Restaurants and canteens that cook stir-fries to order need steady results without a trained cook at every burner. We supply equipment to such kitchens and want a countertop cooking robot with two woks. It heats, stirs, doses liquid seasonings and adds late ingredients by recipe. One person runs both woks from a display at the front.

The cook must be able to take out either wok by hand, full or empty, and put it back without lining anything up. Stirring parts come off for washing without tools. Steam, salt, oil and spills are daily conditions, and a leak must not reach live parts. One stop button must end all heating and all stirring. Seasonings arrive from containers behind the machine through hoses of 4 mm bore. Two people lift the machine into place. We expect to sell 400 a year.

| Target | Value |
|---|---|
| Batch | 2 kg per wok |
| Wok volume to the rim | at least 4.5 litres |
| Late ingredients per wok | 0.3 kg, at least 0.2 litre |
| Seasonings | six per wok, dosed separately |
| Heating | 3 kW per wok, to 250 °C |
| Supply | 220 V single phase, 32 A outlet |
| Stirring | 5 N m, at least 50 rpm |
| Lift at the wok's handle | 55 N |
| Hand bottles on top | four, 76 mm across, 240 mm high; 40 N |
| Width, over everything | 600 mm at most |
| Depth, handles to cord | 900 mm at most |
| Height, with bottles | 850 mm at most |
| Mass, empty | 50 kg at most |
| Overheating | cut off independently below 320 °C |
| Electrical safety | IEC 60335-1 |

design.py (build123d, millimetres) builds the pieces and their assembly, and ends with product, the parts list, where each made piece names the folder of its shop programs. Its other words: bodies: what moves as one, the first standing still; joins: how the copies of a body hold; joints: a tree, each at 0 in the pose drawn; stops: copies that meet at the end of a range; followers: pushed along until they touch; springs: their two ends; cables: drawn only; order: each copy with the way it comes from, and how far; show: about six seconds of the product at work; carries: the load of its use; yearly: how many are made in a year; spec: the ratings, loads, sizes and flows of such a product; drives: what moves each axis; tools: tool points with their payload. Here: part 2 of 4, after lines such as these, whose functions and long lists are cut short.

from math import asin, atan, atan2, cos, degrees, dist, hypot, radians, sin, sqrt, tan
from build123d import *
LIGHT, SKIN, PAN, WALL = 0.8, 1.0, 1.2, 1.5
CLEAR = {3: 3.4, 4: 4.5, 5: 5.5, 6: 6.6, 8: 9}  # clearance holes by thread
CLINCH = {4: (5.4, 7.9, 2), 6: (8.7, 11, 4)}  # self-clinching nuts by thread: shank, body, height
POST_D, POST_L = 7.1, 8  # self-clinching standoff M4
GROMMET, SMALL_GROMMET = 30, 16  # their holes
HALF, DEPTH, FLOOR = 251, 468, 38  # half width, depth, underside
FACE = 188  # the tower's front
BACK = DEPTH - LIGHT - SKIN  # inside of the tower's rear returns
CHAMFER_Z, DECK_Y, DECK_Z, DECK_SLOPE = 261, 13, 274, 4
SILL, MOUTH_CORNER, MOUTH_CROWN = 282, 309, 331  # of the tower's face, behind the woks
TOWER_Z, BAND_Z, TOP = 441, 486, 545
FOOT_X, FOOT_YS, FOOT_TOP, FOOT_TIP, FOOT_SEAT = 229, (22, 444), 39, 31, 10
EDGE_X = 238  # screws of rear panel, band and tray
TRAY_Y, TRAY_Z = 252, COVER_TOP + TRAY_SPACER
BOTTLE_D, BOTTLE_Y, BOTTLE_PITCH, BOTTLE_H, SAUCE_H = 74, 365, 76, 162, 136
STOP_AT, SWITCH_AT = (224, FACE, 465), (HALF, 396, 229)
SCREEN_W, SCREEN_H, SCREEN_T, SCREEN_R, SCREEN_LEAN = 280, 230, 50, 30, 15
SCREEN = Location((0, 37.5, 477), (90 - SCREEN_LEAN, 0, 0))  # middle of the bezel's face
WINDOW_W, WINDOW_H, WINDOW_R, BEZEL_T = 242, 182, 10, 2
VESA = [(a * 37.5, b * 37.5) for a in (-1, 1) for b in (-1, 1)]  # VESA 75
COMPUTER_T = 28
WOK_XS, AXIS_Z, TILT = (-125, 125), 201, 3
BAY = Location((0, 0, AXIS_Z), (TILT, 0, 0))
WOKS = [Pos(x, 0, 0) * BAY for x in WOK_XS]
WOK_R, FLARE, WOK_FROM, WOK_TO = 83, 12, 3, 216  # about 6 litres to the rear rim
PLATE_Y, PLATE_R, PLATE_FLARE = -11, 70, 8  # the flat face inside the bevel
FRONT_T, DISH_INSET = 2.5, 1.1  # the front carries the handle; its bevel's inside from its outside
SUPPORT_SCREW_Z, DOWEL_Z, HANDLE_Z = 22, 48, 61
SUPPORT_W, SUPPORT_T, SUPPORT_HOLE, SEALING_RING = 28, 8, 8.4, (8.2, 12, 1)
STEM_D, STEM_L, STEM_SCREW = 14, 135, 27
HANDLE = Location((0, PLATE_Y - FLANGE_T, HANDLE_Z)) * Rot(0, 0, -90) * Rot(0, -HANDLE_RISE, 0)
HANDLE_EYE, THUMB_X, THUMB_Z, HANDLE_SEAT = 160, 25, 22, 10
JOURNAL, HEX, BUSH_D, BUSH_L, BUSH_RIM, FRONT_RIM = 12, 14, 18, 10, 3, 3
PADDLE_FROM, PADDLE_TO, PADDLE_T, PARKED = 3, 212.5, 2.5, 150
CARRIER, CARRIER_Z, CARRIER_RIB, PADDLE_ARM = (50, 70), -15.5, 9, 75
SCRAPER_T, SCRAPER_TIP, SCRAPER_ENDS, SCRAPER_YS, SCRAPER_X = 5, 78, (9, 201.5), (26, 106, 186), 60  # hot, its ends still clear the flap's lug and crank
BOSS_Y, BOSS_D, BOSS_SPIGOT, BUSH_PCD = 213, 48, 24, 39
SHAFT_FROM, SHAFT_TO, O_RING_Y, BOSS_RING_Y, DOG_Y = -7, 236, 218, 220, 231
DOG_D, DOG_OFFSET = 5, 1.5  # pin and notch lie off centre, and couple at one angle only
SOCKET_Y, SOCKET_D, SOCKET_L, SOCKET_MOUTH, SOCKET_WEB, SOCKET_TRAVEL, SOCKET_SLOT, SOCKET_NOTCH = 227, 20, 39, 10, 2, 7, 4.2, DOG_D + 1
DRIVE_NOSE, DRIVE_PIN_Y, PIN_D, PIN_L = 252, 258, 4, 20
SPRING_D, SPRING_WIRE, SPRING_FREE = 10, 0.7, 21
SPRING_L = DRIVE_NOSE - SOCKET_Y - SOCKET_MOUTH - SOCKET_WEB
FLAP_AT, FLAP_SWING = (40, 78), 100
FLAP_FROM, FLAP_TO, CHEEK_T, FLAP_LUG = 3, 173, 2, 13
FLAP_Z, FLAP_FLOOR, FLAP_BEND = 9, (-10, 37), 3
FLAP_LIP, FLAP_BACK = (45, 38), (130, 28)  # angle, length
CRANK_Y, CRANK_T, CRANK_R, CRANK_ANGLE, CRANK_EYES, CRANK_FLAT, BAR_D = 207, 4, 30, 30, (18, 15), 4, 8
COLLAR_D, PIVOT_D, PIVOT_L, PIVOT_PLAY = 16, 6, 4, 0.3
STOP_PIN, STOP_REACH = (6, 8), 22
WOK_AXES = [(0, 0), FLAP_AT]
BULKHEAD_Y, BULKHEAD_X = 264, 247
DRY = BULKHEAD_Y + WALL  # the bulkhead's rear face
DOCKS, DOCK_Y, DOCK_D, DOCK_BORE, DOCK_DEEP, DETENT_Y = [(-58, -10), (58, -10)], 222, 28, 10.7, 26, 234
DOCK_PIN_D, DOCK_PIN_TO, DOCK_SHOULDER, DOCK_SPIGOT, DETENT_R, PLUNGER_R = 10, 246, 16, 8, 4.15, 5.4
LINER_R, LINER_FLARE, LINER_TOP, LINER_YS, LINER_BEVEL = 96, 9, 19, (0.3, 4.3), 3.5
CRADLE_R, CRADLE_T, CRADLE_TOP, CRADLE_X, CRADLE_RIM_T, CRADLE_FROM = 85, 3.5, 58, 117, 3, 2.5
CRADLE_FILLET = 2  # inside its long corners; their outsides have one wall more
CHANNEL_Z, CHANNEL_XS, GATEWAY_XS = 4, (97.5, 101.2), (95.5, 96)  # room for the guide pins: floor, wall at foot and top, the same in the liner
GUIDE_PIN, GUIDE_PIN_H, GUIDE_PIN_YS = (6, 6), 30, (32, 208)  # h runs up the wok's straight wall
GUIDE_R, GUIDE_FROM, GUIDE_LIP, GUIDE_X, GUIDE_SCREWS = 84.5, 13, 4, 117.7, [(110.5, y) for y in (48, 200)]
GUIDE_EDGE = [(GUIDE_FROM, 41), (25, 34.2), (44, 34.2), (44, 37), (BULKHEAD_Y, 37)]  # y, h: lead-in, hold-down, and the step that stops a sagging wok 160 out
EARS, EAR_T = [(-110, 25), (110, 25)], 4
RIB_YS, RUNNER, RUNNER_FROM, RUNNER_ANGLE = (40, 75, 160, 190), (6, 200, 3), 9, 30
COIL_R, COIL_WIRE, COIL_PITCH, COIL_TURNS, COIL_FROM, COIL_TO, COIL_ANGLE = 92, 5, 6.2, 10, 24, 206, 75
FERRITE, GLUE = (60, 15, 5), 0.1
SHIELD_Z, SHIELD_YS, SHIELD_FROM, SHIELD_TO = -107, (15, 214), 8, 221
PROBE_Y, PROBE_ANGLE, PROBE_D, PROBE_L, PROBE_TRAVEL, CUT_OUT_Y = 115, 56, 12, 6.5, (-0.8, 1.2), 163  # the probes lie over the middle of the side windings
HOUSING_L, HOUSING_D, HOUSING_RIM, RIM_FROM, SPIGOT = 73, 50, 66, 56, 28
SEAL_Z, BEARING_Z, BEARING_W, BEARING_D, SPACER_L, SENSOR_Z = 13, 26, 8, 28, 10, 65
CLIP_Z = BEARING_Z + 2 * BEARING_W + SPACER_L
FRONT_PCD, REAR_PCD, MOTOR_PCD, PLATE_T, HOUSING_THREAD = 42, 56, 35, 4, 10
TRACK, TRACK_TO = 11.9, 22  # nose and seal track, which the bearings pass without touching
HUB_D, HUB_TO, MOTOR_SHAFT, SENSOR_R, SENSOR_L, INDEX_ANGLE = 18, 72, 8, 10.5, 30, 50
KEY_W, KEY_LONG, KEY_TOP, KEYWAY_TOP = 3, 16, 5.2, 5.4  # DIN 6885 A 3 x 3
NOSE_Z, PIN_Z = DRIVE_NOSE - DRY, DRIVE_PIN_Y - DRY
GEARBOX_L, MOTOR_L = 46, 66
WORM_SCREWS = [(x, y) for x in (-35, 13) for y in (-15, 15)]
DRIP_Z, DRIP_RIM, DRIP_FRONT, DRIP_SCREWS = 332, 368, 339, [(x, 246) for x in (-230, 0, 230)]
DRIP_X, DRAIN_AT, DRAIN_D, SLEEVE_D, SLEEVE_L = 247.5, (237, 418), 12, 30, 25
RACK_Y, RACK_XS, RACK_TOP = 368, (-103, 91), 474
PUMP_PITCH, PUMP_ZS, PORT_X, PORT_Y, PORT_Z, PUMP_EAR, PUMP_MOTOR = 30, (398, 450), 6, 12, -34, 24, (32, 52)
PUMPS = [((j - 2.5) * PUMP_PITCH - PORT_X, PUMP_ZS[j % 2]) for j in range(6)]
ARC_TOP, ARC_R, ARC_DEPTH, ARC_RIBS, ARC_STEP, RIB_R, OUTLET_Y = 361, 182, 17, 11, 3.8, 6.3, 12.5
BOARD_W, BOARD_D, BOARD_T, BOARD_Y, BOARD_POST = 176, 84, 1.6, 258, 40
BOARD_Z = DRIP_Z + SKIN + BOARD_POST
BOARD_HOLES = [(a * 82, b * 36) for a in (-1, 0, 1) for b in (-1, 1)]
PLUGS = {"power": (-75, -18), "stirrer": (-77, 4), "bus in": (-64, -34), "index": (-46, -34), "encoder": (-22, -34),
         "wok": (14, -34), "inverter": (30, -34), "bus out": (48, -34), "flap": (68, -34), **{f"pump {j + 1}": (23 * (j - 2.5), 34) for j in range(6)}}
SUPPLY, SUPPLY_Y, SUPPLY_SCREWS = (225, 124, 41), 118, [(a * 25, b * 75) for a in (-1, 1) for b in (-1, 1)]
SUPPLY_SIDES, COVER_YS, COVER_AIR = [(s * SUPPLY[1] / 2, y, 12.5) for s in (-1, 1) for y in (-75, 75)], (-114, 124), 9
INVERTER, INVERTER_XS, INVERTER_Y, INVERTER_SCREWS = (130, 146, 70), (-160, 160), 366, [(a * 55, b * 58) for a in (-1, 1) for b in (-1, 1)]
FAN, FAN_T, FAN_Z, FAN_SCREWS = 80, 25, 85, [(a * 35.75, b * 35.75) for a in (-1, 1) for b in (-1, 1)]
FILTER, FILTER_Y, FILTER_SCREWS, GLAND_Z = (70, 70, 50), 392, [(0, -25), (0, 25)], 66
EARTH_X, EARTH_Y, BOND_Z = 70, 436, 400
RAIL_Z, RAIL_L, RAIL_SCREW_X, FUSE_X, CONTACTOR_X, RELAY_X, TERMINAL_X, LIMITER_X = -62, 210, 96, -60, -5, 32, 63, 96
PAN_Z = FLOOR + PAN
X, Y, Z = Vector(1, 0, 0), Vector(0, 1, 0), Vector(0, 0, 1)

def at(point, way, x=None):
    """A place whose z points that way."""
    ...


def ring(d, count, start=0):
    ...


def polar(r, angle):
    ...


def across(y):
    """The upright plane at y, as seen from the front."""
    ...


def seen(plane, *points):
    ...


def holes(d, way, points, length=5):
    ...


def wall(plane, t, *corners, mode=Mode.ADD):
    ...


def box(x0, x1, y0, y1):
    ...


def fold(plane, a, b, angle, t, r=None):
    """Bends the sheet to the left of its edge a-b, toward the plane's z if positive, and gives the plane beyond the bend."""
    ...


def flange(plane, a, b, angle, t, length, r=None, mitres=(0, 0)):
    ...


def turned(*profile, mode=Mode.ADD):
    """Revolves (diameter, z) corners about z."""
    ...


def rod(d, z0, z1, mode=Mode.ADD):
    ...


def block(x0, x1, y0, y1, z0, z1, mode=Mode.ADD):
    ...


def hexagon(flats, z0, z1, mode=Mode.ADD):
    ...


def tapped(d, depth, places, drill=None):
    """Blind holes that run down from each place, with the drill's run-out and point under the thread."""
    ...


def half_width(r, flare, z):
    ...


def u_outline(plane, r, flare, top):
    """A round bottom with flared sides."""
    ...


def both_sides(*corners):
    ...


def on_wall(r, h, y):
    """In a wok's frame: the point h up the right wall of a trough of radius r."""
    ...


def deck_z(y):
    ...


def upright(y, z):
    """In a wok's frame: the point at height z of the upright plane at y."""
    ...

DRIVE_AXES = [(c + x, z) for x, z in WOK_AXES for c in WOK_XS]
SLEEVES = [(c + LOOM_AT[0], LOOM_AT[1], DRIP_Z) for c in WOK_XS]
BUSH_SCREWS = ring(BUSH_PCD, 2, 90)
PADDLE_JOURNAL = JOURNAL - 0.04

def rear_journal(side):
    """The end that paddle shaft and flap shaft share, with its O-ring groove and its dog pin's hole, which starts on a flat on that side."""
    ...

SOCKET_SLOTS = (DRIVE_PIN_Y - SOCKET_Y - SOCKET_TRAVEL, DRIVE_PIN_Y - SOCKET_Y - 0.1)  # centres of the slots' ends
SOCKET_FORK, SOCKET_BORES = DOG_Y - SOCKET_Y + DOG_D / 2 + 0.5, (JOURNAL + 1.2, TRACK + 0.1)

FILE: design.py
def make_coupling_socket():
    mouth, bore = SOCKET_BORES
    with BuildPart() as socket:
        turned((mouth + 2, 0), (SOCKET_D - 1, 0), (SOCKET_D, 0.5), (SOCKET_D, SOCKET_L - 0.5), (SOCKET_D - 1, SOCKET_L), (bore + 1, SOCKET_L), (bore, SOCKET_L - 0.5),
               (bore, SOCKET_MOUTH + SOCKET_WEB), (0, SOCKET_MOUTH + SOCKET_WEB), (0, SOCKET_MOUTH), (mouth, SOCKET_MOUTH), (mouth, 1))
        block(-SOCKET_D, SOCKET_D, DOG_OFFSET - SOCKET_NOTCH / 2, DOG_OFFSET + SOCKET_NOTCH / 2, 0, SOCKET_FORK, Mode.SUBTRACT)  # takes both ends of the dog pin
        with BuildSketch(Plane.YZ):
            with Locations((0, sum(SOCKET_SLOTS) / 2)):
                SlotCenterToCenter(SOCKET_SLOTS[1] - SOCKET_SLOTS[0], SOCKET_SLOT, rotation=90)
        extrude(amount=SOCKET_D, both=True, mode=Mode.SUBTRACT)
    return socket.part


def make_socket_spring():
    with BuildPart() as spring:
        rod(SPRING_D, 0, SPRING_L)
        rod(SPRING_D - 2 * SPRING_WIRE, 0, SPRING_L, Mode.SUBTRACT)
    return spring.part


# ---- Feed flap, about its own axis y
CRANK_PIN = polar(CRANK_R, CRANK_ANGLE)
CRANK_TAPER = degrees(asin((CRANK_EYES[0] - CRANK_EYES[1]) / 2 / CRANK_R))
FLAP_STOPS = [Vector(polar(STOP_REACH, a)) + Vector(polar((CRANK_EYES[0] + STOP_PIN[0]) / 2, a + s * 90))
              for s, a in ((-1, CRANK_ANGLE + CRANK_TAPER), (1, CRANK_ANGLE + FLAP_SWING - CRANK_TAPER))]  # at each, its weight lies past centre


def make_feed_flap():
    floor, (x0, x1) = Plane.XY.offset(FLAP_Z), FLAP_FLOOR
    with BuildPart() as flap:
        wall(floor, SKIN, *box(x0, x1, FLAP_FROM, FLAP_TO))
        flange(floor, (x0, FLAP_FROM), (x0, FLAP_TO), FLAP_LIP[0], SKIN, FLAP_LIP[1], FLAP_BEND)
        flange(floor, (x1, FLAP_TO), (x1, FLAP_FROM), FLAP_BACK[0], SKIN, FLAP_BACK[1], FLAP_BEND)
    return flap.part


def cheek_outline():
    """The scoop's section, closed across the top."""
    r, corners = FLAP_BEND + SKIN, []
    for s, x, (angle, length) in zip((-1, 1), FLAP_FLOOR, (FLAP_LIP, FLAP_BACK)):
        lead_in = r * tan(radians(angle / 2))
        run, rise = polar(lead_in + length, angle)
        corners += [(x + s * lead_in, FLAP_Z), (x + s * (lead_in + run), FLAP_Z + rise)][::s]
    with BuildSketch(mode=Mode.PRIVATE) as outline:
        Polygon(*corners, align=None)
        fillet(outline.vertices().group_by(Axis.Y)[0], r)
        fillet(outline.vertices().sort_by(Axis.Y)[-2:], SKIN / 2)
    return outline.sketch


def make_front_cheek():
    with BuildPart() as cheek:
        with BuildSketch():
            add(cheek_outline())
            SlotCenterPoint((0, FLAP_Z / 2), (0, 0), FLAP_LUG)
            Circle(PIVOT_D / 2 + 0.15, mode=Mode.SUBTRACT)
        extrude(amount=CHEEK_T)
    return cheek.part


def make_rear_cheek():
    with BuildPart() as cheek:
        with BuildSketch():
            add(cheek_outline())
            with Locations(CRANK_PIN):
                Circle(BAR_D / 2 + 0.05, mode=Mode.SUBTRACT)
        extrude(amount=CHEEK_T)
    return cheek.part


def make_flap_bar():  # beside the sauce jets, and well above the paddle
    with BuildPart() as bar:
        rod(BAR_D, FLAP_TO, CRANK_Y + CRANK_T)
    return bar.part


def make_flap_crank():
    hub, eye = [d / 2 for d in CRANK_EYES]
    with BuildPart() as crank:
        with BuildSketch():
            with BuildLine():
                flanks = [(Vector(polar(hub, a)), Vector(CRANK_PIN) + Vector(polar(eye, a))) for a in [CRANK_ANGLE + s * (90 - CRANK_TAPER) for s in (-1, 1)]]
                for flank in flanks:
                    Line(*flank)
                ThreePointArc(flanks[0][0], polar(-hub, CRANK_ANGLE), flanks[1][0])
                ThreePointArc(flanks[0][1], polar(CRANK_R + eye, CRANK_ANGLE), flanks[1][1])
            make_face()
            with Locations(CRANK_PIN):
                Circle(BAR_D / 2 + 0.05, mode=Mode.SUBTRACT)
            Circle(JOURNAL / 2 + 0.1, mode=Mode.SUBTRACT)
            with Locations((CRANK_FLAT + 0.15, 0)):  # the flat that drives it
                Rectangle(JOURNAL / 2 - CRANK_FLAT, JOURNAL - 2, align=(Align.MIN, Align.CENTER))
        extrude(amount=CRANK_T)
    return crank.part


FLAP_SHAFT = [(PADDLE_JOURNAL - 1, CRANK_Y - 0.5), (PADDLE_JOURNAL, CRANK_Y), (PADDLE_JOURNAL, CRANK_Y + CRANK_T), (COLLAR_D, CRANK_Y + CRANK_T), (COLLAR_D, PADDLE_TO)]


def make_flap_shaft():
    with BuildPart() as shaft:
        turned((0, FLAP_SHAFT[0][1]), *FLAP_SHAFT, (0, PADDLE_TO))
        block(-JOURNAL, -CRANK_FLAT, -JOURNAL, JOURNAL, CRANK_Y - 1, CRANK_Y + CRANK_T, Mode.SUBTRACT)
        rear_journal(-1)
    return shaft.part


PIVOT_Y = FLAP_FROM - CHEEK_T - PIVOT_PLAY
FLAP_PIVOT = [(PIVOT_D - 1.6, PIVOT_Y + PIVOT_L), (PIVOT_D, PIVOT_Y + PIVOT_L - 0.8), (PIVOT_D, PIVOT_Y), (10, PIVOT_Y), (10, PLATE_Y + FRONT_T)]


def make_flap_pivot():  # with its shaft drawn, the flap slides back off it and lifts out
    with BuildPart() as pivot:
        turned((0, FLAP_PIVOT[0][1]), *FLAP_PIVOT, (0, FLAP_PIVOT[-1][1]))
    return pivot.part


# ---- Cradle and heater; only the liner is in sight
CRADLE_NOSE = [upright(LINER_YS[0], -130), upright(LINER_YS[0], LINER_TOP), upright(CRADLE_FROM, LINER_TOP), upright(CRADLE_FROM, CRADLE_TOP + 1)]  # y, z
LINER_BACK = [upright(LINER_YS[1], -130), (4.9, CHANNEL_Z - CRADLE_T / 2), (4.6, LINER_TOP)]
SIDEWAYS = Plane.YZ.offset(-HALF)
PROBES = [Rot(0, s * PROBE_ANGLE, 0) * Pos(0, PROBE_Y, -CRADLE_R) for s in (-1, 1)]


def cradle_section(y, corners, r=None):
    """Through the corners (x, z, radius) of the right side and their mirror images; with r, over a round bottom."""
    with BuildSketch(across(y)) as section:
        Polygon(*both_sides(*[corner[:2] for corner in corners]), align=None)
        if r:
            add(u_outline(Plane.XY, r, FLARE, corners[0][1]))
        for x, z, radius in corners:
            if radius:
                fillet(section.vertices().filter_by(lambda v: dist((abs(v.X), v.Y), (x, z)) < 0.01), radius)
    return section.sketch


def cradle_moulding():
    outer, under, (foot, head) = CRADLE_R + CRADLE_T, CRADLE_TOP - CRADLE_RIM_T, CHANNEL_XS
    step, knee = CHANNEL_Z - CRADLE_T, CRADLE_FILLET + CRADLE_T
    outside = [(half_width(outer, FLARE, step), step, CRADLE_FILLET), (foot + CRADLE_T, step, knee), (head + CRADLE_T, under, CRADLE_FILLET), (CRADLE_X, under, 0), (CRADLE_X, CRADLE_TOP, 0)]
    inside = [(foot, CHANNEL_Z, CRADLE_FILLET), (head, CRADLE_TOP, CRADLE_FILLET + CRADLE_RIM_T), (CRADLE_X, CRADLE_TOP, 0), (CRADLE_X, CRADLE_TOP + 1, 0)]
    gateway = [(half_width(CRADLE_R, FLARE, CHANNEL_Z), CHANNEL_Z, knee), (GATEWAY_XS[0], CHANNEL_Z, 0), (GATEWAY_XS[1], LINER_TOP + 1, 0)]
    with BuildPart(mode=Mode.PRIVATE) as liner:
        extrude(u_outline(across(-10), LINER_R, LINER_FLARE, LINER_TOP), amount=20, dir=Y)
        wall(SIDEWAYS, 2 * HALF, *LINER_BACK, (20, LINER_TOP), (20, -130), mode=Mode.SUBTRACT)
    with BuildPart(mode=Mode.PRIVATE) as channel:
        extrude(cradle_section(0, inside), amount=BULKHEAD_Y, dir=Y)
        wall(SIDEWAYS, 2 * HALF, (0, LINER_BACK[1][1]), *LINER_BACK[1:], (0, LINER_TOP), mode=Mode.SUBTRACT)
        extrude(cradle_section(-10, gateway, CRADLE_R), amount=BULKHEAD_Y + 10, dir=Y)
    with BuildPart(mode=Mode.PRIVATE) as cradle:
        extrude(cradle_section(-10, outside, outer), amount=BULKHEAD_Y + 10, dir=Y)
        wall(SIDEWAYS, 2 * HALF, (0, 0), (CRADLE_NOSE[2][0] + 0.5, 0), CRADLE_NOSE[2], (0, LINER_TOP), mode=Mode.SUBTRACT)
        add(liner.part)
        for z, half, thick in ((under, CRADLE_X, EAR_T + 0.2), (EARS[0][1] - 8, CRADLE_X - 0.6, EAR_T - 0.2)):  # ears
            with BuildSketch(Plane.XY.offset(z)):
                Polygon(*box(-half, half, BULKHEAD_Y - thick, BULKHEAD_Y), align=None)
        loft()
        for y in RIB_YS:  # ribs that carry the coil and leave air ways
            for s in (-1, 1):
                loft([u_outline(across(y + s * 1.6), outer - 0.5, FLARE, CHANNEL_Z - 1), u_outline(across(y + s * 0.9), COIL_R - GLUE, FLARE, CHANNEL_Z - 1)], ruled=True)
            extrude(u_outline(across(y - 0.9), COIL_R - GLUE, FLARE, CHANNEL_Z - 1), amount=1.8, dir=Y)
        guide_screws = [(s * x, y) for x, y in GUIDE_SCREWS for s in (-1, 1)]
        for points, low, high in (([(0, y) for y in SHIELD_YS], SHIELD_Z, -CRADLE_R - 1), (guide_screws, CRADLE_TOP - 15.5, under + 1)):  # screw bosses
            with BuildSketch(Plane.XY.offset(low)):
                with Locations(*points):
                    Circle(4.2)
            extrude(amount=high - low, taper=-1)
        add(channel.part, mode=Mode.SUBTRACT)
        loft([u_outline(Plane(Rot(-TILT, 0, 0) * across(LINER_YS[0] + y).location), CRADLE_R + LINER_BEVEL - y, FLARE, LINER_TOP) for y in (-1, LINER_BEVEL + 1)],
             ruled=True, mode=Mode.SUBTRACT)  # leads the wok in
        wide, long, thick = RUNNER
        low, high, open_ = [(Rot(0, -RUNNER_ANGLE, 0) * Pos(x, 0, z - WOK_R)).position for x, z in ((-wide / 2 - GLUE, -thick), (wide / 2 + GLUE, -thick), (-wide / 2 - 1, 0))]
        for s in (-1, 1):  # seats of the runners
            wall(across(RUNNER_FROM + long + 0.5), long + 1, *[(s * p.X, p.Z) for p in (low, high, high + Z * thick, open_)], mode=Mode.SUBTRACT)
        wall(SIDEWAYS, 2 * HALF, *CRADLE_NOSE, (-20, CRADLE_TOP + 1), (-20, -130), mode=Mode.SUBTRACT)
        holes(CLEAR[4], Y, [(u, BULKHEAD_Y, w) for u, w in EARS], 3 * EAR_T)
        with Locations(*[(0, y, (SHIELD_Z - outer) / 2) for y in SHIELD_YS]):  # cored with draft
            Cone(1.75, 1.57, -SHIELD_Z - outer, mode=Mode.SUBTRACT)
        with Locations(*[(*p, CRADLE_TOP) for p in guide_screws]):
            Cone(1.57, 1.7, 13, align=(Align.CENTER, Align.CENTER, Align.MAX), mode=Mode.SUBTRACT)
    return cradle.part


def make_cradle():
    with BuildPart() as cradle:
        add(cradle_moulding())
        with Locations(*PROBES):
            Cylinder(PROBE_D / 2 + 0.05, 2 * PROBE_L, mode=Mode.SUBTRACT)
    return cradle.part


# The guides hold the wok down by its pins. Bedded in silicone on the cradles' rims and against bulkhead, deck, tower and drip tray, they close the well,
# so that all that is spilt or condenses runs down the cradles and out over the liners
GUIDE_TOP = Plane.XY.offset(CRADLE_TOP)


def guide(reach):
    """The flat on a cradle's right rim, with its front lip and the web that hangs into the cradle."""
    edge, long = half_width(GUIDE_R + 2 * PAN, FLARE, CRADLE_TOP - PAN), BULKHEAD_Y - GUIDE_FROM
    wall(GUIDE_TOP, PAN, *box(edge, reach, GUIDE_FROM, BULKHEAD_Y))
    web = fold(GUIDE_TOP, (edge, GUIDE_FROM), (edge, BULKHEAD_Y), FLARE - 90, PAN)
    wall(web, PAN, (0, 0), (long, 0), *seen(web, *[on_wall(GUIDE_R, h, y) for y, h in GUIDE_EDGE[::-1]]))
    flange(GUIDE_TOP, (reach, GUIDE_FROM), (edge, GUIDE_FROM), 90, PAN, GUIDE_LIP + PAN)
    holes(CLEAR[4], Z, [(*p, CRADLE_TOP) for p in GUIDE_SCREWS])


def make_middle_guide():
    with BuildPart() as saddle:
        guide(WOK_XS[1])
        mirror(about=Plane.YZ.offset(WOK_XS[1]))
    return saddle.part


def make_right_guide():
    x, deck, roof, lap = GUIDE_X - 2 * PAN, [(y, deck_z(y) - 2 * SKIN) for y in (DECK_Y + 3, FACE - 1.5)], DRIP_Z - 0.5, DRIP_SCREWS[0][1] - 12
    skyline = [(10, 266), *deck, (deck[1][0], SILL - 1), (FACE + 2.5, SILL - 1), (FACE + 2.5, roof), (lap, roof), (lap, roof - 2.5)]  # y and z in the body
    with BuildPart() as rail:
        guide(x)
        upstand = fold(GUIDE_TOP, (x, BULKHEAD_Y), (x, GUIDE_FROM), 90, PAN)
        top = seen(upstand, *[(BAY.inverse() * Pos(0, *p)).position for p in skyline])
        wall(upstand, PAN, (0, 0), (BULKHEAD_Y - GUIDE_FROM, 0), *top, (0, top[-1][1] - 1.5))
    return rail.part


def make_left_guide():
    with BuildPart() as rail:
        add(mirror(make_right_guide(), about=Plane.YZ, mode=Mode.PRIVATE))
    return rail.part


def make_flux_shield():
    floor, long = Plane((0, SHIELD_FROM, SHIELD_Z - SKIN)), SHIELD_TO - SHIELD_FROM
    with BuildPart() as shield:
        wall(floor, SKIN, *box(0, 14, 0, long))
        flange(floor, (14, long), (14, 0), 62, SKIN, 6, 100)
        mirror(about=Plane.YZ)
        holes(CLEAR[4], Z, [(0, y, SHIELD_Z) for y in SHIELD_YS])
        with BuildSketch(Plane.XY.offset(SHIELD_Z - SKIN)):  # for the cut-out and the leads of probes and coil
            with Locations((0, (PROBE_Y + CUT_OUT_Y) / 2)):
                SlotCenterToCenter(CUT_OUT_Y - PROBE_Y, 22, rotation=90)
        extrude(amount=SKIN, mode=Mode.SUBTRACT)
    return shield.part


# ---- Bearing unit
HOUSING_OUT = [(SPIGOT - 0.8, -WALL + 0.1), (SPIGOT, -WALL + 0.5), (SPIGOT, 0), (HOUSING_D - 1, 0), (HOUSING_D, 0.5), (HOUSING_D, RIM_FROM),
               (HOUSING_RIM - 1, RIM_FROM), (HOUSING_RIM, RIM_FROM + 0.5), (HOUSING_RIM, HOUSING_L - 0.5), (HOUSING_RIM - 1, HOUSING_L)]
HOUSING_WET = [(24.6, -WALL + 0.1), (24, -WALL + 0.4), (24, SEAL_Z - 1.5), (22.8, SEAL_Z - 1.5), (22, SEAL_Z - 0.4), (22, SEAL_Z + 7), (18, SEAL_Z + 7)]  # seal 12 x 22 x 7
HOUSING_DRY = [(48, HOUSING_L), (48, HOUSING_L - 2.5), (30, HOUSING_L - 2.5), (30, CLIP_Z + 5), (BEARING_D, CLIP_Z + 4), (BEARING_D, BEARING_Z), (24, BEARING_Z),
               (24, BEARING_Z - 4), (18, BEARING_Z - 4)]  # two bearings 6001, H7
BORE_GROOVE, SHAFT_GROOVE = (29.4, 1.3), (11.5, 1.1)  # DIN 472 and DIN 471


def make_drive_housing():
    with BuildPart() as housing:
        turned(*HOUSING_OUT, *HOUSING_DRY, *HOUSING_WET[::-1])
        rod(BORE_GROOVE[0], CLIP_Z, CLIP_Z + BORE_GROOVE[1], Mode.SUBTRACT)
        tapped(4, HOUSING_THREAD, [at((*p, 0), -Z) for p in ring(FRONT_PCD, 4, 45)])
        tapped(4, HOUSING_THREAD, [at((*p, HOUSING_L), Z) for p in ring(REAR_PCD, 4)])
        for a in (-INDEX_ANGLE, INDEX_ANGLE):  # M8 x 1, for the set screw's key and a stirrer's Hall switch
            with Locations(at((*polar(HOUSING_RIM / 2, a), SENSOR_Z), (*polar(1, a), 0), Z)):
                Cylinder(4, HOUSING_RIM - 20, mode=Mode.SUBTRACT)
    return housing.part


DRIVE_SHAFT = [(10.2, NOSE_Z), (TRACK, NOSE_Z + 2), (TRACK, TRACK_TO), (JOURNAL, TRACK_TO + 1), (JOURNAL, CLIP_Z), (16, CLIP_Z), (16, CLIP_Z + 4), (HUB_D, CLIP_Z + 5),
               (HUB_D, HUB_TO - 0.5), (HUB_D - 1, HUB_TO)]
HUB_BORE, MAGNET_POCKET = (MOTOR_SHAFT + 0.02, CLIP_Z + 1.5), (6.1, 3)
KEYWAY_FROM = HUB_BORE[1] + 1.5
KEYWAY_RELIEF = (11.5, CLIP_Z + 2.5, CLIP_Z + 5)  # the keyway runs out into it, and it takes the chips


def make_drive_shaft():  # the journal is ground to k5 for the bearings
    bore, floor = HUB_BORE
    with BuildPart() as shaft:
        turned((0, NOSE_Z), *DRIVE_SHAFT, (bore + 1, HUB_TO), (bore, HUB_TO - 0.5), (bore, floor), (7.8, floor), (7.8, floor - 0.6), (0, floor - 2.9))
        with BuildSketch(Plane.XY.offset(BEARING_Z - SHAFT_GROOVE[1])):
            Circle(JOURNAL)
            Circle(SHAFT_GROOVE[0] / 2, mode=Mode.SUBTRACT)
        extrude(amount=SHAFT_GROOVE[1], mode=Mode.SUBTRACT)
        rod(*KEYWAY_RELIEF, Mode.SUBTRACT)
        holes(PIN_D, X, [(0, 0, PIN_Z)], 2 * JOURNAL)
        with BuildSketch(Plane.XY.offset(KEYWAY_FROM).rotated((0, 0, 180 - INDEX_ANGLE))):  # keyway, across from the set screw
            Rectangle(KEYWAY_TOP, KEY_W, align=(Align.MIN, Align.CENTER))
        extrude(amount=HUB_TO - KEYWAY_FROM, mode=Mode.SUBTRACT)
        for a, d, deep in ((-INDEX_ANGLE, 5, HUB_D / 2), (INDEX_ANGLE, *MAGNET_POCKET)):  # set screw, magnet
            with Locations(at((*polar(HUB_D / 2, a), SENSOR_Z), (*polar(1, a), 0), Z)):
                Cylinder(d / 2, 2 * deep, mode=Mode.SUBTRACT)
    return shaft.part


SPACER = (16, JOURNAL + 0.1)  # between the inner rings


def make_bearing_spacer():
    with BuildPart() as spacer:
        turned((SPACER[0] - 0.6, SPACER_L), (SPACER[0], SPACER_L - 0.3), (SPACER[0], 0), (SPACER[1], 0), (SPACER[1], SPACER_L))
    return spacer.part


def make_stirrer_plate():
    with BuildPart() as plate:
        with BuildSketch():
            Circle(HOUSING_RIM / 2 + 1)
            Circle(25.1 / 2, mode=Mode.SUBTRACT)  # the gearbox's spigot
            with Locations(*ring(REAR_PCD, 4), *ring(MOTOR_PCD, 4, 45)):
                Circle(CLEAR[4] / 2, mode=Mode.SUBTRACT)
        extrude(amount=PLATE_T)
    return plate.part


FLAP_PLATE_SCREWS = ring(REAR_PCD, 4)[:3]


def make_flap_plate():
    with BuildPart() as plate:
        with BuildSketch():
            Circle(HOUSING_RIM / 2 + 1)
            RectangleRounded(44, 42, 4, align=(Align.CENTER, Align.MAX))
            Circle(7, mode=Mode.SUBTRACT)
            with Locations(*FLAP_PLATE_SCREWS, *[(y, x) for x, y in WORM_SCREWS]):
                Circle(CLEAR[4] / 2, mode=Mode.SUBTRACT)
        extrude(amount=PLATE_T)
    return plate.part


def make_control_board():
    with BuildPart() as board:
        with BuildSketch():
            Rectangle(BOARD_W, BOARD_D)
            with Locations(*BOARD_HOLES):
                Circle(1.6, mode=Mode.SUBTRACT)
            with Locations(PLUGS["power"]), Locations((-8, -3.2), (8, -3.2)):  # pegs of the Mega-Fit socket
                Circle(1.5, mode=Mode.SUBTRACT)
        extrude(amount=BOARD_T)
    return board.part


# ---- Bought: fasteners
BUTTON_HEADS = {3: (5.7, 1.65, 2), 4: (7.6, 2.2, 2.5), 5: (9.5, 2.75, 3), 6: (10.5, 3.3, 4), 8: (14, 4.4, 5)}  # ISO 7380: across, high, key
CAP_HEADS = {4: (7, 4, 3), 8: (13, 8, 6)}  # ISO 4762
PAN_HEADS = {3.5: (6.6, 2.9), 4: (8, 3.1), 4.2: (8, 3.5), 4.8: (9.1, 4)}
NUTS = {4: (7, 4.2), 5: (8, 4.7), 8: (13, 4), 12: (18, 6)}  # across flats, high; M4 is a lock nut, M8 and M12 are thin
WASHERS = {4: (4.3, 12, 1), 5: (5.3, 10, 1), 6: (6.4, 12, 1.6), 8: (8.4, 16, 1.6)}  # M4 is a large one
SET_SCREW, THUMB_SCREW = 5, 8  # lengths


def make_button_screw(d, length):
    wide, high, key = BUTTON_HEADS[d]
    with BuildPart() as screw:
        with BuildSketch(Plane.XZ):
            with BuildLine():
                Polyline((0.2 * wide, high), (0, high), (0, -length), (d / 2, -length), (d / 2, 0), (wide / 2, 0), (wide / 2, 0.15 * high))
                ThreePointArc((wide / 2, 0.15 * high), (0.37 * wide, 0.68 * high), (0.2 * wide, high))
            make_face()
        revolve(axis=Axis.Z)
        hexagon(key, 0.4 * high, high, Mode.SUBTRACT)
    return screw.part


def make_cap_screw(d, length):
    wide, high, key = CAP_HEADS[d]
    with BuildPart() as screw:
        turned((0, -length), (d, -length), (d, 0), (wide, 0), (wide, 0.9 * high), (0.9 * wide, high), (0, high))
        hexagon(key, 0.45 * high, high, Mode.SUBTRACT)
    return screw.part


def make_pan_screw(d, length, point=0):
    wide, high = PAN_HEADS[d]
    with BuildPart() as screw:
        turned((0, -length), (0.2 * d if point else d, -length), (d, 0.8 * d * point - length + 0.1), (d, 0), (wide, 0), (wide, 0.55 * high), (0.66 * wide, high), (0, high))
        for a, b in ((0.25 * wide, 0.4), (0.4, 0.25 * wide)):
            block(-a, a, -b, b, 0.4 * high, high, Mode.SUBTRACT)
    return screw.part


def make_set_screw():
    with BuildPart() as screw:
        turned((0, -SET_SCREW), (3.8, -SET_SCREW), (5, 0.6 - SET_SCREW), (5, 0), (0, 0))
        hexagon(2.5, -2, 0, Mode.SUBTRACT)
    return screw.part


def make_thumb_screw():  # DIN 464 M4
    with BuildPart() as screw:
        turned((0, -THUMB_SCREW), (3.2, -THUMB_SCREW), (4, 0.4 - THUMB_SCREW), (4, 0), (8, 0), (8, 6), (15.2, 6), (16, 6.4), (16, 9.1), (15.2, 9.5), (0, 9.5))
        with Locations((0, 0, 8)), PolarLocations(8, 24):
            Box(0.6, 0.6, 5, rotation=(0, 0, 45), mode=Mode.SUBTRACT)  # knurl
    return screw.part


def make_nut(d, size=None):
    flats, high = size or NUTS[d]
    with BuildPart() as nut:
        hexagon(flats, 0, high)
        rod(d, 0, high, Mode.SUBTRACT)
    return nut.part


def make_sleeve(bore, outside, length):
    """Washers, spacers, standoffs and bearing rings."""
    with BuildPart() as sleeve:
        turned((bore, 0), (outside, 0), (outside, length), (bore, length))
    return sleeve.part


def make_toothed_washer():  # DIN 6798 A
    bore, outside, thick = WASHERS[5]
    with BuildPart() as washer:
        with BuildSketch():
            Circle(outside / 2)
            Circle(bore / 2, mode=Mode.SUBTRACT)
            with PolarLocations(outside / 2, 11):
                Rectangle(2.4, 0.5, mode=Mode.SUBTRACT)
        extrude(amount=thick)
    return washer.part

def make_clinch_nut(d):
    shank, body, high = CLINCH[d]
    with BuildPart() as nut:
        turned((d, -0.9), (shank, -0.9), (shank, 0), (body, 0), (body, high), (d, high))
    return nut.part


def make_dowel(d, length, lead=0.4):
    with BuildPart() as pin:
        turned((0, 0), (d - 2 * lead, 0), (d, lead), (d, length - lead), (d - 2 * lead, length), (0, length))
    return pin.part


POST_THREAD, POST_RELIEF = 8, 1.05


def post_body(flats, length):
    """A hexagon whose turned ends cut its corners."""
    with BuildPart(mode=Mode.PRIVATE) as body:
        rod(1.18 * flats, 0, length)
        chamfer(body.edges().filter_by(GeomType.CIRCLE), 0.08 * flats)
        with BuildSketch():
            RegularPolygon(flats / 2, 6, major_radius=False, rotation=30)
        extrude(amount=length, mode=Mode.INTERSECT)
    return body.part


def make_pillar(length):
    with BuildPart() as pillar:
        add(post_body(7, length))
        rod(4, length - POST_THREAD, length, Mode.SUBTRACT)
        rod(3.09, -POST_RELIEF, 0)
        rod(4, -POST_THREAD, -POST_RELIEF)
        chamfer(pillar.edges().group_by(Axis.Z)[0], 0.42)
    return pillar.part


def make_board_post():
    with BuildPart() as post:
        add(post_body(5.5, BOARD_POST))
        holes(3, Z, [(0, 0, 0), (0, 0, BOARD_POST)], 2 * POST_THREAD)
    return post.part


def make_shaft_circlip():  # DIN 471
    r = SHAFT_GROOVE[0] / 2
    with BuildPart() as clip:
        with BuildSketch():
            with Locations((0, 0.36)):
                Circle(r + 1.44)
            with Locations((0, -r - 0.5)):
                Rectangle(10, 5.6)
            Circle(r + 3.3, mode=Mode.INTERSECT)
            Circle(r, mode=Mode.SUBTRACT)
            Rectangle(3.3, 4 * r, align=(Align.CENTER, Align.MAX), mode=Mode.SUBTRACT)
            with Locations((-3.3, -6.6), (3.3, -6.6)):
                Circle(0.85, mode=Mode.SUBTRACT)
        extrude(amount=1)
    return clip.part


def make_bore_circlip():  # DIN 472
    r = BORE_GROOVE[0] / 2
    with BuildPart() as clip:
        with BuildSketch():
            Circle(r)
            with Locations((0, -0.6)):
                Circle(r - 2.3, mode=Mode.SUBTRACT)
            with Locations((0, 4.8 - r)):
                Rectangle(13, 4.8, align=(Align.CENTER, Align.MAX))
            Circle(r, mode=Mode.INTERSECT)
            Rectangle(5.4, 2 * r, align=(Align.CENTER, Align.MAX), mode=Mode.SUBTRACT)
            with Locations((-4.7, -11.6), (4.7, -11.6)):
                Circle(1, mode=Mode.SUBTRACT)
        extrude(amount=1.2)
    return clip.part


# ---- Bought: seals and fittings
def make_shaft_seal():
    """12 x 22 x 7 with a dust lip; its open side faces +z."""
    with BuildPart() as seal:
        turned((21.3, 0), (22, 0.7), (22, 6.3), (21.3, 7), (19.6, 7), (19.2, 2), (16.2, 2), (15.5, 3), (17.5, 4.6), (16.2, 6.6), (15.2, 6.6), (TRACK, 5), (14.9, 2),
               (TRACK, 0.7), (TRACK, 0.3), (15, 0))
    return seal.part


def make_o_ring(bore):
    with BuildPart() as seal:
        Torus(bore / 2 + 1, 1)
    return seal.part


GROMMETS = {GROMMET: (24, 37, 2.2), SMALL_GROMMET: (12, 21, 2)}  # by hole: bore, flange, its thickness


def make_grommet(hole, sheet):
    bore, wide, lip = GROMMETS[hole]
    with BuildPart() as grommet:
        with BuildSketch(Plane.XZ) as section:
            corners = [(bore, lip), (wide, lip), (wide, 0), (hole, 0), (hole, -sheet), (wide, -sheet), (wide, -sheet - lip), (bore, -sheet - lip)]
            Polygon(*[(d / 2, z) for d, z in corners], align=None)
            fillet(section.vertices().group_by(Axis.X)[-1], 0.4 * lip)
            fillet(section.vertices().group_by(Axis.X)[0], 0.2 * lip)
        revolve(axis=Axis.Z)
    return grommet.part


BARB_HEX, BARB_L, BARB_THREAD, UNION_THREAD, WATERWAY = 4, 14, 10, 8, 2.5


def barbs(z, way):
    """A tail for 4 mm tube, from z onward."""
    turned((0, z), *[(d, z + way * (2 + 4 * k + along)) for k in range(3) for d, along in ((4, 0 if k else -2), (4.8, 0.1))], (3.8, z + way * BARB_L), (0, z + way * BARB_L))


def make_hose_barb():
    with BuildPart() as barb:
        hexagon(8, 0, BARB_HEX)
        rod(5, -BARB_THREAD, 0)
        barbs(BARB_HEX, 1)
        rod(WATERWAY, -30, 30, Mode.SUBTRACT)
    return barb.part


def make_union():
    with BuildPart() as union:
        hexagon(12, 0, BARB_HEX)
        rod(8, -UNION_THREAD, 0)
        barbs(BARB_HEX, 1)
        barbs(-UNION_THREAD, -1)
        rod(WATERWAY, -30, 30, Mode.SUBTRACT)
    return union.part


CORD_D = 16


def make_gland():
    with BuildPart() as gland:
        turned((0, -9), (25, -9), (25, 0), (29, 0), (29, 21), (26, 27), (19, 30), (0, 30))
        hexagon(30, 0, 7)
        hexagon(30, 8, 19)
        rod(CORD_D, -9, 30, Mode.SUBTRACT)
    return gland.part


def make_foot():
    with BuildPart() as foot:
        turned((6.4, 0), (FOOT_TOP, 0), (FOOT_TIP, -FLOOR), (13, -FLOOR), (13, -FOOT_SEAT), (6.4, -FOOT_SEAT))
        fillet(foot.edges().group_by(Axis.Z)[0].sort_by(SortBy.RADIUS)[-1], 3)
    return foot.part


PLUNGER_L, BALL_D, BALL_TRAVEL = 16, 4.5, 1.5
BALL_OUT = PLUNGER_R - DETENT_R  # as it lies on the pin's neck


def make_plunger_body():
    with BuildPart() as body:
        turned((4.44, 0), (6.8, 0), (8, -0.6), (8, -PLUNGER_L), (0, -PLUNGER_L), (0, -10), (4.6, -10), (4.6, -0.27), (4.44, -0.27))
        block(-4, 4, -0.6, 0.6, -PLUNGER_L, 1.5 - PLUNGER_L, Mode.SUBTRACT)
    return body.part


def make_plunger_ball():
    with BuildPart() as ball:
        with Locations((0, 0, BALL_OUT - BALL_D / 2)):
            Sphere(BALL_D / 2)
    return ball.part


# ---- Bought: motors and pumps; the mounting face lies on z = 0
MOTOR_D, MOTOR_OUT, MOTOR_THREAD = 42, 22, 8
WORM_BOX, WORM_END, WORM_MOTOR, WORM_TAGS = (58, 40, 33), 18, (31.5, 64), 8  # the motor's length has its encoder in it
WORM_TAIL = WORM_END - WORM_BOX[0] - WORM_MOTOR[1]


def make_stirrer_motor():
    end = -GEARBOX_L - MOTOR_L
    with BuildPart() as motor:
        turned((MOTOR_SHAFT + 0.1, 2.5), (25, 2.5), (25, 0), (MOTOR_D - 1, 0), (MOTOR_D, -0.5), (MOTOR_D, 1 - GEARBOX_L), (MOTOR_D - 2, -GEARBOX_L), (MOTOR_D, -1 - GEARBOX_L),
               (MOTOR_D, end + 2), (MOTOR_D - 4, end), (0, end), (0, -20), (MOTOR_SHAFT + 0.1, -20))
        block(-5, 5, 19, MOTOR_D / 2 + 3, end + 4, end + 16)  # socket of the built-in driver
        holes(4, Z, [(*p, 0) for p in ring(MOTOR_PCD, 4, 45)], 2 * MOTOR_THREAD)
    return motor.part


def make_motor_shaft(inside):  # with its key
    with BuildPart() as shaft:
        turned((0, -inside), (MOTOR_SHAFT, -inside), (MOTOR_SHAFT, MOTOR_OUT - 0.4), (MOTOR_SHAFT - 0.8, MOTOR_OUT), (0, MOTOR_OUT))
        with BuildSketch(Plane.YZ):
            with Locations((0, MOTOR_OUT - 1 - KEY_LONG / 2)):
                SlotOverall(KEY_LONG, KEY_W - 0.02, rotation=90)
        extrude(amount=-KEY_TOP)
    return shaft.part


def make_flap_motor():
    (long, wide, high), (d, length) = WORM_BOX, WORM_MOTOR
    with BuildPart() as motor:
        block(WORM_END - long, WORM_END, -wide / 2, wide / 2, -high, 0)
        fillet(motor.edges().filter_by(Axis.Z), 3)
        rod(13, 0, 1)
        with Locations(at((WORM_TAIL + length / 2, 0, -high / 2), X)):
            Cylinder(d / 2, length)
        block(WORM_TAIL - WORM_TAGS, WORM_TAIL, -8, 8, -high / 2 - 3, 3 - high / 2)  # six-pole socket
        rod(MOTOR_SHAFT + 0.1, -high, 1, Mode.SUBTRACT)
        holes(4, Z, [(*p, 0) for p in WORM_SCREWS], 12)
    return motor.part


PUMP_HEAD, PUMP_FLANGE, PUMP_SHAFT = (40, 44, 24), 3, 4
PUMP_PEGS = [(0, s * 18.5, -PUMP_FLANGE - 2) for s in (-1, 1)]  # they locate the head
PUMP_TRACK, PUMP_TUBE = 34, 2  # the track's diameter, the tube as squeezed


def make_pump_motor():
    d, length = PUMP_MOTOR
    with BuildPart() as motor:
        turned((PUMP_SHAFT + 0.1, 0), (d, 0), (d, 20), (d - 4, 20), (d - 4, length - 1), (d - 6, length), (0, length), (0, 12), (PUMP_SHAFT + 0.1, 12))
        block(-4, 4, -2.5, 2.5, length, length + 3)  # two-pole socket
        with BuildSketch():  # flange with two tapped ears
            RectangleRounded(*PUMP_HEAD[:2], 18)
            SlotCenterToCenter(2 * PUMP_EAR, 8, rotation=45)
            Circle(PUMP_SHAFT / 2 + 0.05, mode=Mode.SUBTRACT)
            with Locations(*ring(2 * PUMP_EAR, 2, 45)):
                Circle(1.5, mode=Mode.SUBTRACT)
        extrude(amount=-PUMP_FLANGE)
        with Locations(*PUMP_PEGS):
            Cylinder(1.5, 4)
    return motor.part


def make_pump_head():
    wide, tall, deep = PUMP_HEAD
    with BuildPart() as head:
        with BuildSketch(Plane.XY.offset(-deep)):
            RectangleRounded(wide, tall, 18)
        extrude(amount=deep - PUMP_FLANGE)
        for s in (-1, 1):
            with Locations(at((s * PORT_X, -tall / 2 - 5, -PORT_Y), Y)):
                Cylinder(2.2, 14)
        holes(WATERWAY, Y, [(s * PORT_X, -tall / 2, -PORT_Y) for s in (-1, 1)], 26)
        rod(PUMP_TRACK - 2 * PUMP_TUBE, 2 - deep, 0, Mode.SUBTRACT)
        holes(3, Z, PUMP_PEGS, 4)
    return head.part


def make_pump_rotor():
    reach, deep = PUMP_TRACK / 2 - PUMP_TUBE - 0.2, PUMP_HEAD[2]
    with BuildPart() as rotor:
        rod(PUMP_SHAFT, 3 - deep, 11)
        rod(2 * reach - 4, -6, -4)
        with Locations(*[(*p, -PORT_Y) for p in ring(2 * reach - 9, 3, 90)]):  # rollers
            Cylinder(4.5, deep - 8)
    return rotor.part


def make_fan_frame():
    with BuildPart() as frame:
        with BuildSketch(Plane.XY, Plane.XY.offset(FAN_T - 4)):
            RectangleRounded(FAN, FAN, 3.5)
        extrude(amount=4)
        rod(FAN - 0.4, 0, FAN_T)
        rod(FAN - 3.6, 0, FAN_T, Mode.SUBTRACT)
        rod(35, 0, 3)
        for a, b in ((FAN / 2 - 1, 2), (2, FAN / 2 - 1)):
            block(-a, a, -b, b, 0, 3)
        holes(4.3, Z, [(*p, 0) for p in FAN_SCREWS], 2 * FAN_T)
    return frame.part


def make_fan_rotor():
    with BuildPart() as rotor:
        rod(35, 3, FAN_T - 0.5)
        with PolarLocations(26, 7):
            with Locations(Location((0, 0, FAN_T / 2 + 1.5), (45, 0, 0))):
                Box(20, 20, 1.2)
    return rotor.part


# ---- Bought: heater
COIL_MID = COIL_R + COIL_WIRE / 2
FERRITE_R = COIL_R + COIL_WIRE
WINDING = (COIL_TURNS - 1) * COIL_PITCH + COIL_WIRE  # its width


def sector(r0, r1, half, y0, y1, corner=0):
    """A patch of the cylinder round the stirrer, so many degrees to each side of the bottom."""
    with BuildPart(mode=Mode.PRIVATE) as patch:
        with BuildSketch(Plane(Rot(0, half, 0) * Plane.YZ.location)) as section:
            Polygon(*box(y0, y1, -r1, -r0), align=None)
        revolve(section.sketch, Axis((0, 0, 0), -Y), 2 * half)
        if corner:
            fillet(patch.edges().filter_by(GeomType.LINE).filter_by(Axis.Y, reverse=True), corner)
    return patch.part


def make_coil():
    with BuildPart() as coil:
        for k in range(COIL_TURNS):
            for inset, over, mode in ((k * COIL_PITCH, 0, Mode.ADD), (k * COIL_PITCH + COIL_WIRE, 1, Mode.SUBTRACT)):
                add(sector(COIL_R + 0.5 - over, FERRITE_R + over, COIL_ANGLE - degrees(inset / COIL_MID), COIL_FROM + inset, COIL_TO - inset, 12 - 3 * over), mode=mode)
        for y in (COIL_FROM - 1, COIL_TO - WINDING - 1):  # mica formers on the wok's side of the end turns
            add(sector(COIL_R, COIL_R + 1, COIL_ANGLE + 1, y, y + WINDING + 2))
    return coil.part


def make_ferrite(along):
    long, wide, thick = FERRITE
    a, b = (wide, long) if along else (long, wide)
    with BuildPart() as tile:
        add(sector(FERRITE_R, FERRITE_R + thick, degrees(a / 2 / FERRITE_R), -b / 2, b / 2))
    return tile.part


def make_runner():
    wide, long, thick = RUNNER
    with BuildPart() as runner:
        block(-wide / 2, wide / 2, 0, long, -thick, 0)
        chamfer(runner.edges().group_by(Axis.Z)[-1].filter_by(Axis.X), 1.5)
    return runner.part


PROBE_TIP = 8


def make_probe_body():
    with BuildPart() as body:
        rod(PROBE_D, -PROBE_L, 0)
        rod(PROBE_TIP + 0.1, 1.5 - PROBE_L, 0, Mode.SUBTRACT)
    return body.part


def make_probe_tip():  # as the wok presses it in
    top = CRADLE_R - WOK_R
    with BuildPart() as tip:
        turned((0, top - 5.5), (PROBE_TIP, top - 5.5), (PROBE_TIP, top - 1.5), (3, top), (0, top))
    return tip.part


CUT_OUT_L = 20


def make_cut_out():
    with BuildPart() as switch:
        turned((0, 0), (17, 0), (17, 1.5), (15, 1.5), (15, 11), (0, 11))
        for s in (-1, 1):
            block(s * 6 - 0.4, s * 6 + 0.4, -3.15, 3.15, 11, CUT_OUT_L)
    return switch.part


# ---- Bought: electrics
SUPPLY_PITCH, MODULE, MODULE_DEEP, MODULE_TERMINAL, POLE = 9.5, 82, 66, 30, 18
CONTACTOR_POLE, BLOCK_POLE, BLOCK_TALL = 13.5, 14, 60
RAIL_W, RAIL_H = 35, 7.5  # EN 60715
BUTTON_DEEP, BUTTON_TRAVEL = 37, 3
STOP_HEAD, SWITCH_HEAD = [(25, 0), (25, 0.7), (20, 2.2)], [(30, 0), (30, 3), (27, 3), (27, 17), (25, 18)]  # diameter, height
STOP_CAP, SWITCH_CAP = 17, 21


def make_sensor(d, length):
    with BuildPart() as sensor:
        turned((0, 0), (d - 1, 0), (d, 0.5), (d, length - 2), (d - 2, length), (0, length))
    return sensor.part


def make_supply():
    long, wide, high = SUPPLY
    with BuildPart() as supply:
        block(-wide / 2, wide / 2, -long / 2, long / 2 - 17, 0, high)
        block(-wide / 2, wide / 2, -long / 2, long / 2, 0, 1.5)
        block(-4.6 * SUPPLY_PITCH, 4.6 * SUPPLY_PITCH, 0, long / 2 - 2, 0, high - 13)
        with Locations(*[((k - 4.5) * SUPPLY_PITCH, long / 2 - 10, high / 2) for k in range(10)]):  # between the terminals
            Box(1.5, 16, high - 10)
        with Locations((0, 25, high)):  # vents
            with GridLocations(8, 0, 12, 1):
                Box(4, 100, 2, mode=Mode.SUBTRACT)
        holes(60, Z, [(0, 38 - long / 2, high)], 2)
        holes(4, Z, [(*p, 0) for p in SUPPLY_SCREWS], 9)
        holes(4, X, SUPPLY_SIDES, 12)
    return supply.part


def make_inverter():
    wide, long, high = INVERTER
    with BuildPart() as inverter:
        block(-wide / 2, wide / 2, -long / 2, long / 2, 0, high)
        with Locations((0, 0, high / 2 + 4)):  # the heat sink's channels
            with GridLocations(7, 0, 10, 1):
                Box(5, long, high - 16, mode=Mode.SUBTRACT)
        with Locations((-20, -50, high), (20, -50, high), (0, 56, high)):  # terminals for mains, bus and fan
            Box(24, 12, 8)
        holes(4, Z, [(*p, 0) for p in INVERTER_SCREWS], 12)
    return inverter.part


def make_filter():
    wide, long, high = FILTER
    with BuildPart() as mains_filter:
        block(-wide / 2, wide / 2, 10 - long / 2, long / 2 - 10, 0, high)
        block(8 - wide / 2, wide / 2 - 8, -long / 2, long / 2, 0, high - 10)
        holes(4, Z, [(*p, 0) for p in FILTER_SCREWS], 12)
    return mains_filter.part


def make_rail():
    with BuildPart() as rail:
        for wide, z0, z1, mode in ((RAIL_W, RAIL_H - 1, RAIL_H, Mode.ADD), (27, 0, RAIL_H, Mode.ADD), (25, 1, RAIL_H, Mode.SUBTRACT)):
            block(-RAIL_L / 2, RAIL_L / 2, -wide / 2, wide / 2, z0, z1, mode)
        holes(CLEAR[4], Z, [(s * RAIL_SCREW_X, 0, 0) for s in (-1, 1)])
    return rail.part


def make_module(poles, pitch=POLE, tall=MODULE, deep=MODULE_DEEP):
    """A device for the rail; its terminals open up and down."""
    x = poles * pitch / 2
    with BuildPart() as module:
        block(-x, x, -tall / 2, tall / 2, 2.5, 46)
        block(-x, x, -22.5, 22.5, 2.5, deep)
        block(-x, x, -RAIL_W / 2, RAIL_W / 2, RAIL_H - 1, RAIL_H, Mode.SUBTRACT)
        block(-x, x, 0.6 - RAIL_W / 2, RAIL_W / 2 - 0.6, 0, RAIL_H, Mode.SUBTRACT)
        for y in (RAIL_W / 2 - 0.5, RAIL_W / 2 + 2.5):  # the springy catch
            block(-x, x, -y - 0.5, 0.5 - y, RAIL_H if y < RAIL_W / 2 else 0, 30, Mode.SUBTRACT)
        holes(5.5, Z, [((k + 0.5) * pitch - x, s * (tall / 2 - 7), 46) for k in range(poles) for s in (-1, 1)], 8)
    return module.part


def make_ring_terminal():
    with BuildPart() as terminal:
        block(0, 9, -2.4, 2.4, 0, 1)
        rod(9.5, 0, 1)
        rod(5.3, 0, 1, Mode.SUBTRACT)
        with Locations(at((15, 0, 2.8), X)):
            Cylinder(3.35, 13.5)
    return terminal.part


def make_button_body(head, cap):
    top = head[-1][1]
    with BuildPart() as body:
        turned((0, -30), (20, -30), (20, -16), (22, -16), (22, 0), *head, (cap + 0.2, top), (cap + 0.2, top - 2.5 - BUTTON_TRAVEL), (0, top - 2.5 - BUTTON_TRAVEL))
        for x in (-5.5, 0, 5.5):
            block(x - 0.25, x + 0.25, -1.4, 1.4, -BUTTON_DEEP, -30)
    return body.part


def make_button_cap(head, cap):
    top = head[-1][1]
    with BuildPart() as button:
        turned((0, top - 2.5), (cap, top - 2.5), (cap, top), (cap - 1, top + 0.3), (0, top + 0.3))
    return button.part


GLASS, GLASS_T, GLASS_BED = (WINDOW_W - 6, WINDOW_H - 5, WINDOW_R - 3), 1.1, 0.8


def make_computer():
    back = -BEZEL_T - COMPUTER_T
    with BuildPart() as computer:
        block(-WINDOW_W / 2 - 3, WINDOW_W / 2 + 3, -WINDOW_H / 2 - 3, WINDOW_H / 2 + 3, back, -BEZEL_T)
        with BuildSketch(Plane.XY.offset(back)):
            with Locations(*VESA):
                Circle(5)
                Circle(2, mode=Mode.SUBTRACT)
        extrude(amount=SKIN - SCREEN_T - back)
    return computer.part


def make_glass():
    with BuildPart() as glass:
        with BuildSketch(Plane.XY.offset(GLASS_BED - BEZEL_T)):
            RectangleRounded(*GLASS)
        extrude(amount=GLASS_T)
    return glass.part


def make_glass_gasket():
    with BuildPart() as gasket:
        with BuildSketch(Plane.XY.offset(-BEZEL_T)):
            RectangleRounded(WINDOW_W - 0.6, WINDOW_H - 0.6, WINDOW_R - 0.3)
            Rectangle(WINDOW_W - 20, WINDOW_H - 20, mode=Mode.SUBTRACT)
        extrude(amount=GLASS_BED + GLASS_T)
        add(make_glass(), mode=Mode.SUBTRACT)
    return gasket.part


# ---- Squeeze bottles for hand use
BOTTLE_IN, BOTTLE_NECK = [(0, 1), (BOTTLE_D - 12, 1), (BOTTLE_D - 5, 4.5)], BOTTLE_D - 2


def make_bottle():
    with BuildPart() as bottle:
        turned((0, 0), (BOTTLE_D - 8, 0), (BOTTLE_D, 4), (BOTTLE_D, BOTTLE_H), (BOTTLE_NECK, BOTTLE_H), (BOTTLE_NECK, BOTTLE_H + 14), (BOTTLE_D - 5, BOTTLE_H + 14), *BOTTLE_IN[::-1])
    return bottle.part


def make_bottle_cap():
    with BuildPart() as cap:
        turned((BOTTLE_D + 1.5, 0), (BOTTLE_D + 1.5, 14), (BOTTLE_D - 2, 16), (54, 17), (53, 30), (50, 32), (36, 33), (35, 45), (32, 47), (13, 48), (6, 75),
               (4, 75), (11, 46), (32, 45), (33, 31), (50, 30), (51, 14), (BOTTLE_NECK, 14), (BOTTLE_NECK, 0))
    return cap.part


def make_sauce():
    with BuildPart() as sauce:
        turned(*BOTTLE_IN[:2], (BOTTLE_D - 5.4, 4.5), (BOTTLE_D - 5.4, SAUCE_H), (0, SAUCE_H))
    return sauce.part


# ---- Where every copy goes; left before right, stirrers before flaps
def every(frames, *places):
    return [frame * place for frame in frames for place in places]


def aft(y=0, x=0, z=0):
    return at((x, y, z), Y, -X)


def fore(y=0, x=0, z=0):
    return at((x, y, z), -Y)


def down(x, y, z):
    return at((x, y, z), -Z)


def radial(r, angle):
    """In a bearing unit: at the sensors' plane, pointing outward."""
    return at((*polar(r, angle), SENSOR_Z), (*polar(1, angle), 0), Z)


HERE = [Location()]
DRIVES = [BAY * aft(DRY, u, w) for u, w in DRIVE_AXES]
STIRRERS, FLAPS = DRIVES[:2], DRIVES[2:]
MOTOR_Z = HOUSING_L + PLATE_T
STIRRER_MOTOR, FLAP_MOTOR, MOTOR_OUTPUT = at((0, 0, MOTOR_Z), -Z, -X), at((0, 0, MOTOR_Z), -Z, Y), at((0, 0, MOTOR_Z), -Z, (*polar(1, -INDEX_ANGLE), 0))
PADDLES = every(WOKS, Rot(0, -PARKED, 0))
AXES = every(WOKS, *[Pos(x, 0, z) for x, z in WOK_AXES])  # each wok's stirrer, then its flap
FLAP_AXES, FLAP_BACKS = AXES[1::2], every(FLAPS, Rot(0, 0, 90))
PROBE_PLACES = every(WOKS, *PROBES)
SCRAPER_POSTS = every(PADDLES, *[down(SCRAPER_X, y, CARRIER_Z + PADDLE_T) for y in SCRAPER_YS])
HANDLES = every(WOKS, HANDLE)
SUPPORT_Y = PLATE_Y + FRONT_T + SUPPORT_T
PUMP_PLACES = [fore(RACK_Y + WALL, c + x, z) for c in WOK_XS for x, z in PUMPS]
FAN_PLACES = [at((x, BACK - PAN - FAN_T, FAN_Z), Y) for x in INVERTER_XS]
BEARINGS = every(DRIVES, Pos(0, 0, BEARING_Z), Pos(0, 0, CLIP_Z - BEARING_W))
PLUNGERS = every(WOKS, *[down(u, DETENT_Y, w + PLUNGER_R) for u, w in DOCKS])
EARTHS = [(at((EARTH_X, EARTH_Y, FLOOR), Z, -X), PAN), (at((-EARTH_X, EARTH_Y, FLOOR), Z, -Y), PAN), (at((-EDGE_X, BACK + SKIN, BOND_Z), -Y, -Z), SKIN)]  # stud, sheet
SUPPLY_PLACE = Pos(0, SUPPLY_Y, PAN_Z)
STOP, SWITCH = at(STOP_AT, -Y), at(SWITCH_AT, X)
BOTTLES = [Pos((k - 0.5) * BOTTLE_PITCH, BOTTLE_Y, TRAY_Z + LIGHT) for k in range(4)]
SAUCES = ["Oil", "Vinegar", "Chilli oil", "Soy sauce"]
WOK_SENSOR_Y = WOK_TO + WALL + 2
FERRITE_YS = COIL_FROM + WINDING / 2, COIL_TO - WINDING / 2
PLACES = {
    **dict.fromkeys(["Base pan", "Front shell", "Tower shell", "Upper band", "Top cover", "Rear panel", "Bottle tray", "Drip tray", "Screen bracket", "Bracket cap", "Screen arm"], HERE),
    **dict.fromkeys(["Screen rim", "Screen back", "Screen bezel", "Touch computer", "Touch glass", "Glass gasket"], [SCREEN]),
    **dict.fromkeys(["Trough", "Wok front", "Wok back", "Lid", "Cradle", "Flux shield", "Induction coil"], WOKS),
    **dict.fromkeys(["Pump motor", "Pump head", "Pump rotor"], PUMP_PLACES),
    **dict.fromkeys(["Drive housing", "Drive shaft"], DRIVES),
    **dict.fromkeys(["Probe body", "Probe tip"], PROBE_PLACES),
    "Bulkhead": [BAY],
    "Air deflector": [BAY * Pos(x, 0, 0) for x in INVERTER_XS],
    "Tray end": [at((x, TRAY_Y, TOP), X) for x in (-HALF, HALF - LIGHT)],
    "Cradle seat": [Pos(x, SKIN, AXIS_Z) for x in WOK_XS],
    "Drip tray end": [at((x, FACE + SKIN, DRIP_Z), X) for x in (-DRIP_X - SKIN, DRIP_X)],
    "Cable sleeve": [Pos(*p) for p in SLEEVES],
    "Drain pipe": [down(*DRAIN_AT, DRIP_Z + SKIN)],
    "Pump rack": [Pos(x, 0, 0) for x in WOK_XS],
    "Nozzle arc": [fore(FACE, x, ARC_TOP - ARC_R) for x in WOK_XS],
    "Control board": [Pos(x, BOARD_Y, BOARD_Z) for x in WOK_XS],
    # woks
    "Handle": HANDLES,
    "Handle stem": HANDLES,
    "Handle flange": every(WOKS, fore(PLATE_Y, 0, HANDLE_Z)),
    "Handle screw": every(HANDLES, down(STEM_SCREW, 0, -HANDLE_SEAT)),
    "Bush support": every(WOKS, fore(SUPPORT_Y)),
    "Sealing ring": every(WOKS, fore(PLATE_Y, 0, SUPPORT_SCREW_Z)),
    "Support screw": every(WOKS, fore(PLATE_Y - SEALING_RING[2], 0, SUPPORT_SCREW_Z)),
    "Support dowel": every(WOKS, fore(SUPPORT_Y, 0, DOWEL_Z)),
    "Front bush": every(WOKS, fore(SUPPORT_Y)),
    "Rear bush": every(AXES, fore(BOSS_Y + BUSH_L)),
    "Bush screw": every(AXES, *[aft(BOSS_Y + BUSH_L + BUSH_RIM, *p) for p in BUSH_SCREWS]),
    "Wok boss": every(AXES, aft(BOSS_Y)),
    "Boss O-ring": every(AXES, aft(BOSS_RING_Y)),
    "Guide pin": every(WOKS, *[at((s * p.X, p.Y, p.Z), (s * cos(radians(FLARE)), 0, -sin(radians(FLARE))))
                               for s in (-1, 1) for p in [on_wall(WOK_R, GUIDE_PIN_H, y) for y in GUIDE_PIN_YS]]),
    "Dock pin": every(WOKS, *[aft(0, u, w) for u, w in DOCKS]),
    "Paddle shaft": every(WOKS, aft()),
    "Paddle": PADDLES,
    "Scraper": PADDLES,
    "Scraper standoff": SCRAPER_POSTS,
    "Scraper washer": every(SCRAPER_POSTS, Pos(0, 0, POST_L)),
    "Scraper screw": every(SCRAPER_POSTS, Pos(0, 0, POST_L + WASHERS[4][2])),
    "O-ring": every(AXES, aft(O_RING_Y)),
    "Dog pin": every(AXES, at((-PIN_L / 2, DOG_Y, DOG_OFFSET), X)),
    "Feed flap": FLAP_AXES,
    "Front cheek": every(FLAP_AXES, fore(FLAP_FROM)),
